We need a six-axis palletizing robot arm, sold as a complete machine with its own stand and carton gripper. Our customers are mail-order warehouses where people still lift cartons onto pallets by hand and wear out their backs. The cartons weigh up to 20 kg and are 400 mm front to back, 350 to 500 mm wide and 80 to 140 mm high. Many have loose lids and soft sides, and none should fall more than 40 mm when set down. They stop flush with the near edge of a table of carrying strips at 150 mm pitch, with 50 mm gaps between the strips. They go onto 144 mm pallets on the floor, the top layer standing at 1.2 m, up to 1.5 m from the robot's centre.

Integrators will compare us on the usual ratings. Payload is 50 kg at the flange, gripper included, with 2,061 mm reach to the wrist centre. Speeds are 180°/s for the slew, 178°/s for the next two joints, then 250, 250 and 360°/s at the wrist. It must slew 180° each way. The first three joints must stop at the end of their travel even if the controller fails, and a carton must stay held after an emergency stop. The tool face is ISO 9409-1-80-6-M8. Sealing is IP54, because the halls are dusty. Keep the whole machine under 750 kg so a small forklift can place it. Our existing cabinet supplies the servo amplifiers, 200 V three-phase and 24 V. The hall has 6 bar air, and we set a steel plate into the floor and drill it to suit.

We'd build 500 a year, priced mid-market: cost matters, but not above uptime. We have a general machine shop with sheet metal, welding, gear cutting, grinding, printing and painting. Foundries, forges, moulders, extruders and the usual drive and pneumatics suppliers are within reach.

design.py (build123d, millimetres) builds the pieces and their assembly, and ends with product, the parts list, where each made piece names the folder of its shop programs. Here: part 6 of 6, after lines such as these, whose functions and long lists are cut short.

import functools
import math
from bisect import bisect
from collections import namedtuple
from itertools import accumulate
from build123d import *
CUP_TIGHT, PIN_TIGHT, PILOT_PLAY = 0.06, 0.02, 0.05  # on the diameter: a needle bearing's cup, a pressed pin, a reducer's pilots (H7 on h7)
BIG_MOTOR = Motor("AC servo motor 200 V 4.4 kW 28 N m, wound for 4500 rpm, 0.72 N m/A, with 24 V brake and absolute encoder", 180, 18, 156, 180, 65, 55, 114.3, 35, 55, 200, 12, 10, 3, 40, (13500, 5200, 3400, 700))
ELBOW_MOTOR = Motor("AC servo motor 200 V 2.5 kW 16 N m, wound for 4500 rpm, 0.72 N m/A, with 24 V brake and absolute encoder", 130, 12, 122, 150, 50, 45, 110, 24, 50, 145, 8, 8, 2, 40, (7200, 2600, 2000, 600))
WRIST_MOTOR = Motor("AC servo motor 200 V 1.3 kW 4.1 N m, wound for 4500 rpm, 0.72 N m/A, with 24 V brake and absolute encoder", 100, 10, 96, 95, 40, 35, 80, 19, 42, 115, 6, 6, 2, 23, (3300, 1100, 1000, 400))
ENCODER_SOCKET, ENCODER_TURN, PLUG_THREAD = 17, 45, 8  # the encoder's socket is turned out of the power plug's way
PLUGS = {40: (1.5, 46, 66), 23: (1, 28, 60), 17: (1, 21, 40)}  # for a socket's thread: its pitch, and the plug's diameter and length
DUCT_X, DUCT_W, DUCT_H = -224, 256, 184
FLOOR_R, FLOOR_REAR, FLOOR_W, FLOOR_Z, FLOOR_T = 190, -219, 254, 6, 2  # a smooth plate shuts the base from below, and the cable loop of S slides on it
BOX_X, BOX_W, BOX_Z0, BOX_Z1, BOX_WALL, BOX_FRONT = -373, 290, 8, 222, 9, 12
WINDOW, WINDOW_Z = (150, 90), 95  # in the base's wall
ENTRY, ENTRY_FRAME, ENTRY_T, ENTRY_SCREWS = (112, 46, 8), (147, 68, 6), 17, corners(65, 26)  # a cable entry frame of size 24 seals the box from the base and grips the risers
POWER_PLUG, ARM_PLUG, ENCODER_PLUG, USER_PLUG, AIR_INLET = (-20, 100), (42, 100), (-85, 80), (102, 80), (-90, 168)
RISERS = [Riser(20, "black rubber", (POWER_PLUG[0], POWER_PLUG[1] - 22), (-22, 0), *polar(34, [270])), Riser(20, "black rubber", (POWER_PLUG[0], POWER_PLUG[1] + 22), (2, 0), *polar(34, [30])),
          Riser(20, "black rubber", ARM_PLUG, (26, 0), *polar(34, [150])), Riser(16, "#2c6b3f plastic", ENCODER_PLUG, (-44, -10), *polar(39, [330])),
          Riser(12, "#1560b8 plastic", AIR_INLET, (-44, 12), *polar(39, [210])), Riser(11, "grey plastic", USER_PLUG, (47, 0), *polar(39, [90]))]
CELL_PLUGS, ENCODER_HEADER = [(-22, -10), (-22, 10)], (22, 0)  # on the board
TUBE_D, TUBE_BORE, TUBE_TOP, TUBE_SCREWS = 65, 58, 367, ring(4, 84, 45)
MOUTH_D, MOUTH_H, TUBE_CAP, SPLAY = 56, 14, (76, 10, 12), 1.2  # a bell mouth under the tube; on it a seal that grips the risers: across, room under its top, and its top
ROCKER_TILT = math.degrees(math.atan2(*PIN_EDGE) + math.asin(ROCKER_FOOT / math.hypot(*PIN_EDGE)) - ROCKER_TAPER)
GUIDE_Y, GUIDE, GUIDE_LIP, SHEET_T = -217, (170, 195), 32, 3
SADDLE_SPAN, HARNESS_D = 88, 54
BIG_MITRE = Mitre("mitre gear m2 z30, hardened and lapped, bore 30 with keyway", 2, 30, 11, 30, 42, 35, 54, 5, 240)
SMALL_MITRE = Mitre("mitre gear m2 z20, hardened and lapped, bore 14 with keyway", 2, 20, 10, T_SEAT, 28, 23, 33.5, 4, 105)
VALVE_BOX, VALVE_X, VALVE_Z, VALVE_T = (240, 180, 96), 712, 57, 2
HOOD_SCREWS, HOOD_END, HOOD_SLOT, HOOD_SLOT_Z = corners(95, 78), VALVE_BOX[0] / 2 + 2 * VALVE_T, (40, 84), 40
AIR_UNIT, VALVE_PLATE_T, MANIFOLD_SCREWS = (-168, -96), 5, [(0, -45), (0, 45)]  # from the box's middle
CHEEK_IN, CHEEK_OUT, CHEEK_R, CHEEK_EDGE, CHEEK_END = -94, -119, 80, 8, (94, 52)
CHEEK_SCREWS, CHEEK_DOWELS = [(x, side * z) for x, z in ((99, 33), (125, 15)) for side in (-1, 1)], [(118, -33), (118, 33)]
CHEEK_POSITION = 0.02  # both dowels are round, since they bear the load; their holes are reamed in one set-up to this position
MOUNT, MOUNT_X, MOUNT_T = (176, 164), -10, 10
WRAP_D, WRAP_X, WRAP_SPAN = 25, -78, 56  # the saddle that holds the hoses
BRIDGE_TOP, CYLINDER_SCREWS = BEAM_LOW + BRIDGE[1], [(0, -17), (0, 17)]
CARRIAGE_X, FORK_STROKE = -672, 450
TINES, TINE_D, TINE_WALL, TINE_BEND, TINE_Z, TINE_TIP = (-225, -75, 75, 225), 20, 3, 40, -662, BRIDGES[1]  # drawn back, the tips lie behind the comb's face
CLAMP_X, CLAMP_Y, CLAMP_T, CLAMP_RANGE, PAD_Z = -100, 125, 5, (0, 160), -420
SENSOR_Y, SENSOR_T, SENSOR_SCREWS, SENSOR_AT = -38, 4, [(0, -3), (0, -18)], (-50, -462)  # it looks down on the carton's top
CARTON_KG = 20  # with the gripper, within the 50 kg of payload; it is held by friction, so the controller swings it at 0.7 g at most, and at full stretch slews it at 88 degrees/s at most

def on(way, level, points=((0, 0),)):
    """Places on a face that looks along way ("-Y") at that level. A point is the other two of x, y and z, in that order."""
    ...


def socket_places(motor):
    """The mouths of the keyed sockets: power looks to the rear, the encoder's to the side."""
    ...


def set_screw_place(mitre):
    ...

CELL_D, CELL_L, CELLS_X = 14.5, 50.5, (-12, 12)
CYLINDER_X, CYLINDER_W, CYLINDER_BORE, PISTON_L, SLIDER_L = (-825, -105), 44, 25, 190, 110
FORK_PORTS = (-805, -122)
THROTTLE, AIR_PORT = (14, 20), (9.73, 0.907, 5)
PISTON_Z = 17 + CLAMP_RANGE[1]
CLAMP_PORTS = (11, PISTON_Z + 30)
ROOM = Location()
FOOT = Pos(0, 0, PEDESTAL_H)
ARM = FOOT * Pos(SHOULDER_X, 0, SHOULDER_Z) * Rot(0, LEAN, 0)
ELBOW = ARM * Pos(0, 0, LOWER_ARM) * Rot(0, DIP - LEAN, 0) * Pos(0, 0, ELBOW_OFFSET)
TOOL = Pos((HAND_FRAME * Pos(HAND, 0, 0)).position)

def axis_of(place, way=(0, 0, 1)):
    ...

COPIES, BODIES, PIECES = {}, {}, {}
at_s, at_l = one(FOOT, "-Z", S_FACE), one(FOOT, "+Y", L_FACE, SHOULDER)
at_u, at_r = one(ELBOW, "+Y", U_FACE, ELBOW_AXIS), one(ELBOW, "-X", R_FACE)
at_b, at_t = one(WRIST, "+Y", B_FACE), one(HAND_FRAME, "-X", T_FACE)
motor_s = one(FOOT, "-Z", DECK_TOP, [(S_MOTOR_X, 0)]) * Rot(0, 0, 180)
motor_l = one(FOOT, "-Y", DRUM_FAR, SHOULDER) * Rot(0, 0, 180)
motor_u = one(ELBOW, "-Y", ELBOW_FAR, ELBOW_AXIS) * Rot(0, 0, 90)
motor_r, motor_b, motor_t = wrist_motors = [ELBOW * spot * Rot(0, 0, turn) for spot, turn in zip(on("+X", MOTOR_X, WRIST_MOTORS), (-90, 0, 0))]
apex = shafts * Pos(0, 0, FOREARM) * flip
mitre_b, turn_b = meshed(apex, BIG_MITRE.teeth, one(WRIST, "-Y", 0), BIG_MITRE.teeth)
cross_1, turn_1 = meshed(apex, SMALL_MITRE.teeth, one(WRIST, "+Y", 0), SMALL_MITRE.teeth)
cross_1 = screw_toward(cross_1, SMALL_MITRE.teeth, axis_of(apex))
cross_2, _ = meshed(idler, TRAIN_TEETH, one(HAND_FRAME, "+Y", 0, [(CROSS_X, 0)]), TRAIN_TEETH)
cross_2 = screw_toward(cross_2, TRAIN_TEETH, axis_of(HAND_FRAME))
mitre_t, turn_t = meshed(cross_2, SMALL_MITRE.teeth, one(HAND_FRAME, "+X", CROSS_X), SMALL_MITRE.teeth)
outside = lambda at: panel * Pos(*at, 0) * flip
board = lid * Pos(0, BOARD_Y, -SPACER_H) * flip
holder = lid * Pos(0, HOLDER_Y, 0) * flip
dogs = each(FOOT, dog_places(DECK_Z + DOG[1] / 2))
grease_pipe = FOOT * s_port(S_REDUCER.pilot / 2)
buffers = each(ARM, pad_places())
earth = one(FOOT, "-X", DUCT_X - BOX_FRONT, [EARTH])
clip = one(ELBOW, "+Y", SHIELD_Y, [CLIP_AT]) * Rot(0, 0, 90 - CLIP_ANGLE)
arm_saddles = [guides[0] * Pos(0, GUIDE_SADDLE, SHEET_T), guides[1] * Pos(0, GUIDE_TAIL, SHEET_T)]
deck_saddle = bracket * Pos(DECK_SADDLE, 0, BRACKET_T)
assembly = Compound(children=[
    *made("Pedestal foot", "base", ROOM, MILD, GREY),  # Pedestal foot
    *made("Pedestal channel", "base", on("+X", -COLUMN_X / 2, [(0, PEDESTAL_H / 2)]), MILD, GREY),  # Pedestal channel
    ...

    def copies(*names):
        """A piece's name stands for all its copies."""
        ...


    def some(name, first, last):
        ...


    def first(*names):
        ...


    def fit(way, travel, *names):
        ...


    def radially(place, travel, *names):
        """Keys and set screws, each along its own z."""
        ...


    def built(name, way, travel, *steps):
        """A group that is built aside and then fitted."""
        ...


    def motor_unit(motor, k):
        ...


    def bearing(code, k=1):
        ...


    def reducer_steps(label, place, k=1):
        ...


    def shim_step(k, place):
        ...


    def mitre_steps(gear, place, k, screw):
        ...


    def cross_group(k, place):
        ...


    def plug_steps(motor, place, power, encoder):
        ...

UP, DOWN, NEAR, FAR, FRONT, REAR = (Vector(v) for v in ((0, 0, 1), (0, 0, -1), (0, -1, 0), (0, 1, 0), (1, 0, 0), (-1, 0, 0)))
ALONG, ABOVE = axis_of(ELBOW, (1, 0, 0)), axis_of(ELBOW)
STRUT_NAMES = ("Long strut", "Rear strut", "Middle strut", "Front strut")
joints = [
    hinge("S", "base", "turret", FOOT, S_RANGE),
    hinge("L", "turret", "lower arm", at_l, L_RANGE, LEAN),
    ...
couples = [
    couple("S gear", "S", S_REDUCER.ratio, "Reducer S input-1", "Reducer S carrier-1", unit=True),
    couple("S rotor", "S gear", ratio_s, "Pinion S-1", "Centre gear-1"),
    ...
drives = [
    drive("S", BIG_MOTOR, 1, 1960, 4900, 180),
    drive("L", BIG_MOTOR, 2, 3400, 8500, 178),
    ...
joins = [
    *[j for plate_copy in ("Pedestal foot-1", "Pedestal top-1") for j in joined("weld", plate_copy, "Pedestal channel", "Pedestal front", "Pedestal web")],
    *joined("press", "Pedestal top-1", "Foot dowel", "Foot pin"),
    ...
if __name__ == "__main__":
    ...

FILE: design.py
    order = [
        # pedestal and base
        first("Pedestal foot"), fit(UP, 40, "Pedestal channel", "Pedestal front"), fit(UP, 500, "Pedestal web"), fit(UP, 40, "Pedestal top"), fit(UP, 40, "Foot dowel", "Foot pin"), fit(FRONT, 20, "Pedestal cover"), fit(FRONT, 20, "Pedestal screw"),
        *built("base", UP, 60, first("Base"), fit(DOWN, 20, "Base floor"), fit(DOWN, 20, "Floor screw")), fit(UP, 260, "Foot washer"), fit(UP, 260, "Foot bolt"), fit(UP, 30, "Reducer S case pin"), fit(REAR, 50, "Rocker pin"), fit(REAR, 40, "Stop rocker"),
        *built("box", REAR, 40, first("Connector box"), fit(FRONT, 10, "Box seal"), fit(REAR, 10, "Panel seal"), fit(UP, 10, "Lid seal"), fit(NEAR, 10, "Type plate")),
        fit(REAR, 200, "Box screw"), fit(REAR, 200, "Entry frame"), fit(REAR, 200, "Entry screw"), fit(REAR, 200, "Earth lug"), fit(REAR, 200, "Earth screw"),
        *built("panel", REAR, 60, first("Connector panel"), fit(REAR, 40, "Power connector", "Arm power connector", "Encoder connector", "User connector", "Air inlet"), fit(REAR, 120, "Connector screw"), fit(FRONT, 40, "User connector nut", "Air inlet nut")),
        fit(REAR, 40, "Panel screw"),
        *built("lid", UP, 60, first("Battery lid"), fit(DOWN, 30, "Board spacer", "Cell holder"), fit(UP, 20, "Lid top screw"), fit(DOWN, 30, "Encoder cell"), fit(DOWN, 30, "Battery board"), fit(DOWN, 20, "Board screw")),
        fit(UP, 30, "Lid screw"),
        # axis S
        *built("reducer S", UP, 200, *reducer_steps("Reducer S", at_s), *built("cable tube", DOWN, 240, first("Cable tube"), fit(UP, 220, "Tube O-ring")), fit(DOWN, 20, "Bell mouth"), fit(DOWN, 40, "Tube screw")),
        fit(UP, 160, "Reducer S case screw"), radially(grease_pipe, 60, "Grease pipe"), radially(grease_pipe, 20, "Grease plug-21"),
        *built("centre gear", UP, 180, first("Reducer S input"), fit(UP, 60, "Centre gear"), fit(UP, 60, "Centre gear screw"), fit(UP, 40, *bearing("6816"))),
        *built("turret", UP, 140, first("Turret"), fit(DOWN, 120, "Tube seal"), fit(DOWN, 30, "Reducer S carrier pin"), fit(DOWN, 150, "Stop pin"), fit(FRONT, 50, "Stop pin screw")),
        fit(UP, 140, "Reducer S carrier screw"), fit(UP, 20, "Tube cap"), fit(UP, 40, "Grease plug-1"), fit(REAR, 40, "Grease plug-2"), fit(FAR, 40, *some("Grease plug", 3, 4)),
        *[s for k, dog in enumerate(dogs, 1) for s in (radially(dog, 40, f"Dog-{k}"), radially(dog, 40, f"Dog screw-{k}", f"Dog screw-{k + 2}"))],
        {"group": "motor S", "steps": [first(*motor_unit(BIG_MOTOR, 1)), fit(DOWN, 80, "Main motor O-ring-1"), fit(DOWN, 80, "Pinion S"), fit(DOWN, 20, "Pinion S washer"), fit(DOWN, 40, "Pinion S screw")]},
        {"put": ["@motor S"], "path": [UP * 75, REAR * 200]},
        fit(UP, 340, *some("Main motor screw", 1, 4)), *plug_steps(BIG_MOTOR, motor_s, 1, 1), fit(UP, 40, "Turret bracket"), fit(UP, 40, "Turret bracket screw"), fit(UP, 40, "Saddle-1"), fit(UP, 80, "Deck saddle screw"),
        # axis L
        fit(NEAR, 70, "Reducer L case pin"), *built("reducer L", NEAR, 160, *reducer_steps("Reducer L", at_l)), fit(NEAR, 100, "Reducer L case screw"),
        *built("motor L", FAR, 160, first(*motor_unit(BIG_MOTOR, 2)), fit(NEAR, 80, "Main motor O-ring-2"), fit(NEAR, 80, "Reducer L input"), fit(NEAR, 100, "Input L screw")),
        fit(FAR, 340, *some("Main motor screw", 5, 8)), *plug_steps(BIG_MOTOR, motor_l, 2, 2), fit(NEAR, 40, "Stop post"), fit(NEAR, 60, "Post screw"),
        *built("lower arm", NEAR, 80, first("Lower arm"), fit(FAR, 40, "Reducer L carrier pin", "Reducer U carrier pin", "Core cap"), fit(NEAR, 100, *some("Grease plug", 5, 6)),
               *[radially(p, 50, name) for p, *names in zip(buffers, copies("Stop pad", "Elbow stop pad"), copies("Stop pad screw")) for name in names]),
        fit(NEAR, 140, "Reducer L carrier screw"), fit(NEAR, 40, "Shoulder cover"),
        # axis U
        *built("elbow", FAR, 80, first("Elbow housing"), fit(NEAR, 40, "Reducer U case pin"), fit(ALONG, 30, "Reducer R case pin"), *built("reducer U", NEAR, 100, *reducer_steps("Reducer U", at_u)), fit(NEAR, 80, "Reducer U case screw"),
               fit(FAR, 40, *some("Grease plug", 7, 10)), fit(-ALONG, 40, "Plate dowel", "Plate pin"),
               *built("elbow bracket", NEAR, 40, first("Elbow bracket"), fit(NEAR, 20, "Elbow shield"), fit(FAR, 120, "Harness clip"), fit(NEAR, 30, "Clip screw"), fit(FAR, 20, "Clip nut")), fit(NEAR, 40, "Elbow bracket screw")),
        fit(NEAR, 100, "Reducer U carrier screw"), fit(NEAR, 40, "Elbow cover"), fit(NEAR, 40, "Cover screw"), fit(NEAR, 20, "Cover bung"),
        fit(NEAR, 40, "Harness guide"), fit(NEAR, 40, "Guide screw"), fit(NEAR, 40, *some("Saddle", 2, 3)), fit(NEAR, 80, "Arm saddle screw"),
        *built("motor U", FAR, 140, first(*motor_unit(ELBOW_MOTOR, 1)), fit(NEAR, 80, "Elbow motor O-ring"), fit(NEAR, 80, "Reducer U input"), fit(NEAR, 80, "Input U screw")),
        fit(FAR, 280, "Elbow motor screw"), *plug_steps(ELBOW_MOTOR, motor_u, 3, 3),
        # axis R, and the shafts through it
        *built("forearm", ALONG, 80, first("Forearm"), fit(-ALONG, 40, "Shaft seal-1", "Reducer R carrier pin"), fit(ALONG, 30, "Wrist dowel"), fit(ABOVE, 20, "Grease plug-12"), *built("reducer R", -ALONG, 40, *reducer_steps("Reducer R", at_r)), fit(-ALONG, 100, "Reducer R carrier screw")),
        fit(ALONG, 60, "Reducer R case screw"),
        *built("wheel R", -ALONG, 200, first("Reducer R input"), fit(ALONG, 120, *bearing("6910")), fit(-ALONG, 30, "Rear needle bearing"), fit(-ALONG, 30, "Wheel R"), fit(-ALONG, 30, "Wheel R screw")),
        *built("tube shaft", ALONG, 860, first("Tube shaft"), *built("tube nose", ALONG, 40, first("Tube nose"), fit(-ALONG, 60, "Steady bush")),
               *built("nose", ALONG, 140, first("Nose sleeve"), fit(ALONG, 40, "Shaft seal-2"), fit(-ALONG, 20, "Sleeve O-ring-1"), fit(ALONG, 80, "Sleeve O-ring-2")),
               fit(ALONG, 50, "Tube circlip"), fit(ALONG, 40, *bearing("6006")), fit(ALONG, 30, "Nose circlip"),
               fit(ALONG, 40, "Large shim"), {"put": ["Large mitre key-1"], "path": [FAR * 4.5, ALONG * 40]}, *mitre_steps(BIG_MITRE, apex, 1, 1)),
        *built("inner shaft", ALONG, 920, first("Inner shaft"), fit(ALONG, 30, "Inner nose"), fit(ALONG, 40, *bearing("6802")), shim_step(1, apex), fit(FAR, 20, "Small mitre key-1"), *mitre_steps(SMALL_MITRE, apex, 1, 1)),
        {"put": ["Wheel B key-1"], "path": [FAR * 10, -ALONG * 80]}, fit(-ALONG, 80, "Wheel B"), fit(-ALONG, 80, "Wheel B circlip"),
        {"put": ["Wheel T key-1"], "path": [FAR * 10, -ALONG * 80]}, fit(-ALONG, 60, "Wheel T"),
        *built("motor plate", -ALONG, 40, first("Motor plate"), *built("tail bearing", ALONG, 30, first(*bearing("6001")), fit(-ALONG, 10, "Tail washer")), fit(ALONG, 20, "Tail circlip"), fit(-ALONG, 20, "Grease plug-11"), fit(ALONG, 10, "Plate seal")),
        fit(-ALONG, 60, "Plate screw"), fit(-ALONG, 40, "Tail screw"), fit(-ALONG, 20, "Tail cap"),
        *[s for k, axis in enumerate("RBT", 1) for s in (
            *built(f"motor {axis}", -ALONG, 120, first(*motor_unit(WRIST_MOTOR, k)), fit(ALONG, 60, f"Wrist motor O-ring-{k}"), fit(ALONG, 60, f"Pinion {axis}"), fit(ALONG, 20, f"Pinion washer-{k}"), fit(ALONG, 70, f"Pinion {axis} screw")),
            fit(-ALONG, 200, *some("Wrist motor screw", 4 * k - 3, 4 * k)))],
        *[s for k, place in enumerate(wrist_motors, 1) for s in plug_steps(WRIST_MOTOR, place, k, k + 3)],
        # axes B and T
        *built("wrist housing", ALONG, 160, first("Wrist housing"), *cross_group(1, cross_1), fit(FAR, 40, "Cross circlip-1"), fit(NEAR, 130, "Small mitre gear-2"), {"put": ["Set screw M4-2"], "path": [axis_of(cross_1 * set_screw_place(SMALL_MITRE)) * 12, -ALONG * 130]},
               fit(FAR, 30, "Track ring"), fit(ALONG, 20, "Grease plug-13"), fit(-ABOVE, 20, "Grease plug-14"), fit(NEAR, 30, "Wrist reducer case pin-1")),
        fit(ALONG, 60, "Wrist screw"),
        *built("reducer B", NEAR, 120, first("Wrist reducer case-1", "Wrist reducer carrier-1", "Reducer B input"), *reducer_steps("Wrist reducer", at_b, 1)[1:], *mitre_steps(BIG_MITRE, mitre_b, 2, 2), fit(NEAR, 20, "Grease plug-19")),
        fit(NEAR, 40, *some("Wrist reducer case screw", 1, 8)),
        *built("wrist body", FAR, 60, first("Wrist body"), fit(FAR, 60, "Wrist seal"), *cross_group(2, cross_2), fit(FAR, 40, "Cross circlip-2"),
               {"put": ["Small mitre gear-3"], "path": [NEAR * 20, DOWN * 90]}, radially(cross_2 * set_screw_place(SMALL_MITRE), 30, "Set screw M4-3"), fit(FAR, 40, "Idler pin"), fit(NEAR, 30, "Cheek dowel"),
               fit(UP, 20, "Grease plug-15"), fit(FRONT, 20, *some("Grease plug", 16, 17)), fit(REAR, 20, "Grease plug-18"), fit(DOWN, 20, "Wrist reducer case pin-2")),
        fit(FAR, 60, *bearing("6810")), *built("cheek", NEAR, 40, first("Wrist cheek"), fit(FAR, 30, "Wrist reducer carrier pin-1")), fit(NEAR, 30, "Clamp ring", "Cheek washer"), fit(NEAR, 60, "Cheek carrier screw", "Cheek screw"), fit(NEAR, 20, "Wrist cap"), fit(NEAR, 20, "Cap screw"),
        fit(FAR, 40, "Thrust washer-1"), fit(FAR, 40, "Wrist gear"), fit(FAR, 30, "Wrist gear washer"), fit(FAR, 30, "Wrist gear screw"),
        *built("idler", FAR, 40, first("Idler"), fit(FAR, 30, "Idler bearing")), fit(FAR, 10, "Thrust washer-2", "Cover seal"), fit(FAR, 20, "Gear cover"), fit(FAR, 20, "Gear cover screw"),
        *built("reducer T", DOWN, 100, first("Wrist reducer case-2", "Wrist reducer carrier-2", "Reducer T input"), *reducer_steps("Wrist reducer", at_t, 2)[1:], *mitre_steps(SMALL_MITRE, mitre_t, 4, 4), fit(DOWN, 20, "Grease plug-20")),
        fit(DOWN, 40, *some("Wrist reducer case screw", 9, 16)), *built("flange", DOWN, 30, first("Tool flange"), fit(UP, 30, "Wrist reducer carrier pin-2")), fit(DOWN, 40, "Flange screw"),
        # valve box
        fit(ABOVE, 40, "Valve plate"), *built("valve tray", ABOVE, 40, first("Valve tray"), {"put": copies("Clinch nut"), "path": [-ABOVE * 10, ALONG * 260]}, fit(ABOVE, 120, "Valve manifold"), fit(-ABOVE, 20, "Manifold screw")), fit(ABOVE, 140, "Tray screw"),
        *built("valve hood", ABOVE, 120, first("Valve hood"), fit(-ALONG, 20, "Grommet"), fit(ALONG, 20, "Wrap grommet")), fit(ABOVE, 20, "Hood screw"), fit(-ABOVE, 60, "Air unit"), fit(ABOVE, 60, "Air unit nut"),
        # gripper
        *built("gripper", DOWN, 60, first("Beam"), fit(DOWN, 40, "Rear tube", "Front tube"), fit(UP, 80, "Bridge"), fit(UP, 40, *STRUT_NAMES), fit(UP, 40, "Mount plate"),
               fit(DOWN, 40, "Comb post"), fit(DOWN, 40, "Comb bar"), fit(DOWN, 40, "Comb rod", "Short comb rod"), fit(DOWN, 20, "Comb plug"), fit(UP, 20, "Clamp shelf"), fit(UP, 30, "Pilot", "Tool dowel"),
               fit(UP, 20, *some("Rivet nut", 1, 4)), fit(DOWN, 20, *some("Rivet nut", 5, 6)), fit(DOWN, 40, "Wrap saddle"), fit(DOWN, 40, "Wrap saddle screw"),
               {"put": ["Fork cylinder-1", "Fork slider-1", "Floating bracket-1"], "path": [UP * 30, REAR * 760]}, fit(UP, 80, "Cylinder screw"), fit(UP, 20, *some("Speed controller", 1, 2)),
               *built("fork", DOWN, 120, first("Carriage"), fit(UP, 20, "Driver plate"), fit(DOWN, 40, "Hanger"), fit(DOWN, 40, "Tine"), fit(FRONT, 20, "Tine plug", *some("Rivet nut", 7, 14)), fit(FRONT, 100, "Linear bushing"), fit(FRONT, 60, "Bushing screw")),
               fit(DOWN, 80, "Driver screw"), fit(FRONT, 800, "Guide rod"), fit(REAR, 80, "Rod screw"), fit(FRONT, 20, "Rod plug"),
               fit(FRONT, 20, *some("Beam plug", 1, 2)), fit(REAR, 20, *some("Beam plug", 3, 4)),
               fit(NEAR, 20, *some("Tube plug", 1, 2), "Carriage plug-1", "Bar plug-1"), fit(FAR, 20, *some("Tube plug", 3, 4), "Carriage plug-2", "Bar plug-2"), fit(UP, 60, "Clamp bush"), fit(UP, 20, "Clamp bush screw"),
               *[{"put": [f"Clamp cylinder-{k}", f"Clamp rod-{k}"], "from": UP, "travel": 150} for k in (1, 2)], fit(DOWN, 140, "Cylinder nut"), fit(REAR, 20, *some("Speed controller", 3, 6)), fit(DOWN, 30, "Pad nut"),
               fit(DOWN, 240, "Clamp guide"), fit(DOWN, 30, "Clamp yoke"), fit(DOWN, 30, "Yoke screw"), fit(DOWN, 30, "Clamp pad"),
               *built("sensor", DOWN, 30, first("Sensor bracket"), fit(NEAR, 20, "Carton sensor"), fit(NEAR, 30, "Sensor screw")), fit(DOWN, 30, "Sensor bracket screw")),
        fit(DOWN, 120, "Tool screw"),
    ]

    # ------------------------------------------------------------ cables
    def via(body, frame, *points):
        """Points of a cable on one body; three more numbers give its way there."""
        return [[body, (frame * Pos(*p[:3])).position, axis_of(frame, p[3:]) if p[3:] else None] for p in points]

    def plugged(body, socket, d):
        """The last stretch of a cable, straight into its plug."""
        end = PLUGS[d][2] - PLUG_THREAD
        return via(body, socket, (0, 0, end, 0, 0, -1))

    def cable(d, finish, *stretches):
        points = [p for stretch in stretches for p in stretch]
        ways = [(b[1] - a[1]).normalized() for a, b in zip(points, points[1:])]
        return {"d": d, "finish": finish, "through": [[body, at, (way or a + b).normalized()] for (body, at, way), a, b in zip(points, ways[:1] + ways, ways + ways[-1:])]}

    def riser(d, finish, start, hole, lane):
        """Gripped in the entry frame and in the tube's cap; between them it lies on the base's floor, once round, and rises in its lane of the tube."""
        (x, y), (y0, z0), (y1, z1) = lane, start, hole
        turns = [(b[0] - a[0], b[1] - a[1]) for a, b in zip([(DUCT_X, 0)] + BASE_LOOP, BASE_LOOP[1:] + [(0, 0)])]
        loop = [(px - y * v / math.hypot(u, v), py + y * u / math.hypot(u, v), pz - x) for (px, py, pz), (u, v) in zip(BASE_LOOP, turns)]
        grip = [(DUCT_X - depth, y1, WINDOW_Z + z1, 1, 0, 0) for depth in (BOX_FRONT + ENTRY_T, 0)]
        return cable(d, finish, via("base", FOOT, (BOX_X + 12, y0, z0, 1, 0, 0), *grip, *loop, (x, y, 150, 0, 0, 1)),
                     via("turret", FOOT, (x, y, TUBE_TOP - 20, 0, 0, 1), *[(SPLAY * x, SPLAY * y, z, 0, 0, 1) for z in (TUBE_TOP + TUBE_CAP[1] + 4, CAP_TOP + 4)]))

    def motor_leads(motor, place, body, d, *routes):
        """Power and brake in one cable, the encoder in another."""
        return [cable(size, "black rubber", route, plugged(body, place * socket, thread)) for size, socket, thread, route in zip(d, socket_places(motor), (motor.socket, ENCODER_SOCKET), routes)]

    def tie(d, x, y, z, *way):
        """A cable tie, 5 wide, round the harness at the turret."""
        return cable(d + 3, "white plastic", via("turret", FOOT, *[(*(Vector(x, y, z) + Vector(way).normalized() * along), *way) for along in (-2.5, 2.5)]))

    def fanned(d, finish, *points):
        """A hose or lead from the end of the gripper's wrap."""
        return cable(d, finish, via("tool", TOOL, (*WRAP_END, 1, 0, -0.8), (WRAP_END[0] + 18, 0, -66, 0, 0, -1), *points))

    WRAP_END, CAP_TOP = (WRAP_X + 14, 0, -MOUNT_T - WRAP_D / 2), TUBE_TOP + sum(TUBE_CAP[1:])
    BASE_LOOP = [(-148, -34, 88), (-78, -88, 64), (10, -122, 40), *[(x, y, FLOOR_Z + 26) for x, y in ((102, -74), (124, 24), (70, 106), (-30, 122), (-104, 80), (-108, 16))], (-46, -24, 56)]
    BOOT, SLEEVE_START, SLEEVE_END, ARM_Y = (-14, -18, 408), (-44, -88, 408), (112, -16, 160), GUIDE_Y - SHEET_T - HARNESS_D / 2
    GREY_SLEEVE, BLUE = "#77746e plastic", "#1560b8 plastic"
    TIES = (-190, -100, 480, -1, 0, -0.1), (-276, -134, 396, 0.2, -0.7, -1), (-30, -214, 398, 1, -0.7, 0.5)
    POUCH = (-90, -118, 432, -0.6, -0.2, 0.8), (-138, -120, 478, -1, 0.1, 0.4)  # the sleeve widens where the leads of motor S branch off
    over_motors = lambda *points: via("elbow", ELBOW, (*SLEEVE_END, -1, 0.3, -0.1), *points)
    valves = VALVE_Z + VALVE_PLATE_T + HOOD_SLOT_Z
    # Supply: all from the controller's cabinet, which is left out. It holds the rectifier, six servo amplifiers (200 V three-phase, 4 kVA),
    # the 24 V brake and I/O boards, and the two-channel stop circuit, which opens the main contactors, drops all brakes and opens the safety exhaust valve.
    # Each motor takes U, V, W and earth from its amplifier and two brake wires (24 V, 1.2 A) from the brake board. All are wound for 0.72 N m/A, so that their back-EMF
    # is 182 V at most, at the top speed of L. They hold their rated torque up to 1500 rpm (R, B and T 3000); the top speeds are for short moves.
    # Power connector, 100 A contacts: motors S (27 A rated, 66 A for 3 s) and L (39 A, 98 A), each in a cable of its own, 10 mm2 for 90 C; the earth wire to its own screw in the box.
    # Arm power connector: motor U (22 A, 50 A; 70 A contacts, 6 mm2) and motors R, B and T (5.7 A, 16 A; 40 A contacts, 1.5 mm2), in one cable; the six brakes on 10 A contacts.
    # Encoder connector: for each encoder a 5 V pair (0.15 A) and a data pair to its amplifier; the battery board adds 3.6 V (0.2 mA) from two cells, through diodes and a fuse.
    # User connector: 17 wires, 24 V and 2 A from the I/O board, to the valve box: the exhaust valve, three valves, four end switches and the carton sensor.
    # Air inlet: 6 bar through one hose to the air unit, 5 bar on to the valves, and by 8 mm hoses to both ends of the three cylinders.
    # At a stop the hoses are vented, and the check valves lock fork and clamps where they are, but the jolt of brakes dropped at speed can shift the carton; the soft start fills the hoses again slowly.
    cables = [
        *[riser(*r) for r in RISERS],
        *[cable(3, "red plastic", via("base", holder, (x, -29, 6, 0, -1, 0)), via("base", board, (plug[0] + x / 4, 30, 22), (*plug, 8, 0, 0, -1))) for x, plug in zip(CELLS_X, CELL_PLUGS)],
        cable(5, "red plastic", via("base", board, (*ENCODER_HEADER, 8, 0, 0, 1)), via("base", FOOT, (-292, -30, 160), (BOX_X + 12, ENCODER_PLUG[0], ENCODER_PLUG[1] + 20, -1, 0, 0))),
        cable(7, "#9fc131 plastic", via("base", FOOT, (BOX_X + 12, POWER_PLUG[0], POWER_PLUG[1] - 48, 1, 0, 0), (-300, -50, 36)), via("base", earth, (0, 46, 12), (0, 20, 3.5, 0, -1, 0))),
        cable(12, BLUE, via("base", outside(AIR_INLET), (0, 0, 36, 0, 0, 1)), via("base", ROOM, (-560, -90, 640), (-680, -90, 300), (-820, -90, 6, -1, 0, 0))),
        # the boot over the tube's cap, and the sleeved harness with its guard and a loop for each of the axes L and U
        cable(64, "#222223 plastic", via("turret", FOOT, (0, 0, CAP_TOP, 0, 0, 1), BOOT, (*SLEEVE_START, -0.7, -0.7, 0.3))),
        cable(42, GREY_SLEEVE, via("turret", FOOT, (*SLEEVE_START, -0.7, -0.7, 0.3), *POUCH, TIES[0], (-262, -102, 448), TIES[1])),
        cable(HARNESS_D - 2, GREY_SLEEVE, via("turret", FOOT, TIES[1], (-226, -180, 372)), via("turret", deck_saddle, (0, -12, HARNESS_D / 2, 0, 1, 0), (0, 12, HARNESS_D / 2, 0, 1, 0)),
              via("turret", FOOT, TIES[2]), via("lower arm", ARM, (-66, -344, -76), (-35, -354, 4), (8, -264, 138)), via("lower arm", arm_saddles[0], (0, 0, HARNESS_D / 2, 0, 1, 0)), via("lower arm", arm_saddles[1], (0, 0, HARNESS_D / 2, 0, -1, 0)),
              via("lower arm", ARM, (-46, -302, 662), (-38, -358, 750), (16, -376, 816)), via("elbow", ELBOW, (100, -332, -194), (194, -174, -100), (262, -147, -72, 1, 0, 0.7))),
        cable(68, "#d9d9d6 plastic", via("lower arm", ARM, (9, ARM_Y - 9, 236), (14, ARM_Y - 9, 350), (19, ARM_Y - 9, 462))),
        *[tie(d, *at) for d, at in zip((42, HARNESS_D - 2, HARNESS_D - 2), TIES)],
        cable(80, GREY_SLEEVE, via("turret", FOOT, *POUCH)),
        cable(HARNESS_D - 2, "#222223 plastic", via("elbow", ELBOW, (262, -147, -72, 1, 0, 0.7)), via("elbow", clip, (0, 0, HARNESS_D / 2 + 1.6, 0, -1, 0)), via("elbow", ELBOW, (298, -144, 14), (296, -134, 84), (258, -92, 150), (186, -44, 168), (*SLEEVE_END, -1, 0.3, -0.1))),
        *motor_leads(BIG_MOTOR, motor_s, "turret", (20, 8), via("turret", FOOT, (-190, -100, 480, -0.6, -0.1, 1), (-238, -108, 596), (-245, -54, 650)), via("turret", FOOT, (-204, -100, 480, -1, 0.2, 1), (-270, -36, 548), (-276, 56, 598), (-250, 80, 610))),
        *motor_leads(BIG_MOTOR, motor_l, "turret", (20, 8), via("turret", FOOT, (*BOOT, -0.2, 1, 0.2), (-38, 84, 428), (-124, 216, 460), (-110, 352, 492), (-14, 374, 526)), via("turret", FOOT, (*BOOT, 0, 1, 0), (-2, 100, 410), (20, 234, 422), (46, 294, 442))),
        *motor_leads(ELBOW_MOTOR, motor_u, "elbow", (16, 8), over_motors((35, 54, 124), (-16, 180, 76), (-10, 272, -20), (-4, 262, -92)), over_motors((40, 30, 118), (-70, 88, 102), (-84, 172, -24), (-90, 200, -96))),
        *motor_leads(WRIST_MOTOR, motor_r, "elbow", (10, 7), over_motors((32, -14, 94), (-64, -34, 44), (-108, -54, -15), (-96, -64, -52)), over_motors((36, -7, 94), (-60, -17, 40), (-110, 2, -15), (-115, 20, -66), (-80, 15, -84))),
        *motor_leads(WRIST_MOTOR, motor_b, "elbow", (10, 7), over_motors((28, 14, 120), (-80, 42, 90), (-112, 80, 4), (-102, 104, -36)), over_motors((40, 40, 116), (-64, 60, 96), (-74, 106, 56), (-70, 112, 38))),
        *motor_leads(WRIST_MOTOR, motor_t, "elbow", (10, 7), over_motors((32, 34, 122), (-76, 36, 96), (-100, 64, 76), (-92, 96, 58)), over_motors((42, 45, 116), (0, 98, 152), (-35, 116, 138))),
        # user wires and air, with a loop for axis R
        cable(10, "#a9a9a4 plastic", via("elbow", ELBOW, (298, -144, 14, 0.3, 0.2, 1), (380, -96, 126), (450, 20, 140), (520, 110, 124)), via("forearm", ELBOW, (660, 134, 100), (740, 116, 64), (660, 84, 38), (540, 82, 52), (478, 40, 108), (466, -56, 100), (VALVE_X + AIR_UNIT[0] - 24, AIR_UNIT[1], VALVE_Z - 18, 1, 0, -0.3))),
        cable(10, "#a9a9a4 plastic", via("forearm", ELBOW, (VALVE_X + AIR_UNIT[0], AIR_UNIT[1] + 24, VALVE_Z + 16, 0, 1, 0.3), (VALVE_X - 122, -20, valves, 1, 0, 0), (VALVE_X - 55, -20, valves, 1, 0, 0))),
        cable(11, "#1c2433 plastic", via("elbow", ELBOW, (290, -144, 50, 0, 0.4, 1), (340, -30, 140), (450, 86, 70)), via("forearm", ELBOW, (540, 86, -30), (562, 90, -90), (622, 90, -94), (664, 100, -20), (600, 124, 60), (540, 70, valves), (VALVE_X - 122, 20, valves, 1, 0, 0), (VALVE_X - 55, 20, valves, 1, 0, 0))),
        # the gripper's hoses and sensor leads in one wrap, with loops for the axes B and T
        cable(WRAP_D - 1, BLUE, via("forearm", ELBOW, (VALVE_X + 55, 0, valves, 1, 0, 0), (VALVE_X + 130, 0, valves, 1, 0, 0), (925, 70, 80), (930, 130, -10), (935, 120, -130)),
              via("tool", TOOL, (-296, 0, 22), (-200, -110, 34), (-90, -150, 4), (-70, -205, -110), (-158, -250, -230), (-272, -252, -296), (-340, -200, -200), (-290, -110, -80), (-190, -12, -30), (WRAP_X - 22, 0, WRAP_END[2], 1, 0, 0), (*WRAP_END, 1, 0, 0))),
        fanned(8, BLUE, (-140, 10, -136), (-300, 10, -168), (-470, 10, -186), (-600, 6, -238), (-760, 0, -208), (FORK_PORTS[0], 0, BRIDGE_TOP + CYLINDER_W + THROTTLE[1], 0, 0, -1)),
        fanned(8, BLUE, (-104, 0, -180), (FORK_PORTS[1], 0, BRIDGE_TOP + CYLINDER_W + THROTTLE[1], 0, 0, -1)),
        *[fanned(8, BLUE, (-104, side * 30, min(z + 70, -100)), (-168, side * 84, min(z + 24, -100)), (CLAMP_X - 14 - THROTTLE[1], side * CLAMP_Y, z, 1, 0, 0)) for side in (-1, 1) for z in (BRIDGE_TOP + CLAMP_T + port for port in CLAMP_PORTS)],
        *[fanned(3, "grey plastic", (-130, 30, -200), (-190, 40, -270), (x, CYLINDER_W / 2, BRIDGE_TOP + z, -1, -0.2, 0)) for x, z in ((CARRIAGE_X, 31.5), (CARRIAGE_X + FORK_STROKE, 12.5))],
        *[fanned(3, "grey plastic", (-90, side * 60, -120), (CLAMP_X, side * (CLAMP_Y - 11), BRIDGE_TOP + CLAMP_T + PISTON_Z, 0, side, 0)) for side in (-1, 1)],
        fanned(5, "black rubber", (-62, -30, -220), (-52, -46, -380), (SENSOR_AT[0], SENSOR_Y - 5, SENSOR_AT[1] + 6, 0, 0, -1)),
    ]

    def plain(value):
        """Lists and rounded numbers, as JSON holds them."""
        if isinstance(value, dict):
            return {k: plain(v) for k, v in value.items()}
        return [plain(v) for v in value] if isinstance(value, (list, tuple, Vector)) else round(value, 6) + 0 if isinstance(value, float) else value

    product = plain({
        "name": "Six-axis palletizing arm with fork gripper",
        "yearly": 500,
        "pieces": PIECES,
        "bodies": BODIES,
        "joins": joins,
        "joints": joints,
        "couples": couples,
        "followers": [{"joint": "rocker", "between": ["Stop rocker-1", "Stop pin-1"], "pushed": True}],
        "stops": [{"joint": "rocker", "at": at, "between": ["Stop rocker-1", "Base-1"]} for at in (0, 2 * ROCKER_TILT)],
        "drives": drives,
        "tools": [{"on": "Tool flange-1", "at": TOOL.position, "payload_kg": 50}],
        "tolerances": {name: {"features": [{"at": (spot * Pos(0, 0, -5)).position, "d": d, "position": CHEEK_POSITION} for spot in spots]}
                       for name, spots, d in (("Wrist body", on("-Y", CHEEK_IN, CHEEK_DOWELS), 10 - PIN_TIGHT), ("Wrist cheek", on("-Z", 0, CHEEK_DOWELS), 10))},
        "cables": cables,
        "order": order,
        "show": [
            {"move": {"fork": FORK_STROKE}, "seconds": 0.8},
            {"move": {"clamp 1": CLAMP_RANGE[1], "clamp 2": CLAMP_RANGE[1]}, "seconds": 0.4},
            {"move": {"L": -20, "U": 5, "B": 15}, "seconds": 0.8},
            {"move": {"S": -100}, "seconds": 2.2},
            {"move": {"T": 90}, "seconds": 1.2},
            {"move": {"L": 25, "U": -15, "B": -10}, "seconds": 0.8},
            {"move": {"fork": 0, "clamp 1": 0, "clamp 2": 0}, "seconds": 0.8},
            {"move": {"S": -40, "L": -10, "U": -10, "R": 45, "B": -20, "T": 0}, "seconds": 1},
            {"move": {"S": 0, "L": 0, "U": 0, "R": 0, "B": 0}, "seconds": 0.8},
        ],
        "stands": False,
        "mounted": ["Pedestal foot-1"],
        "spec": {
            "grams": 655000,
            "ip": 54,
            "mates": [["Tool flange-1", "PCD 80"]],
            "loads": [{"on": tine, "newtons": CARTON_KG * 9.81 * 1.5 / 2, "way": DOWN, "at": (TOOL * Pos(TINE_TIP - 235, y, TINE_Z + TINE_D / 2)).position} for tine, y in zip(copies("Tine")[1:3], TINES[1:3])],  # a narrow carton, lifted at 1.5 g
        },
    })
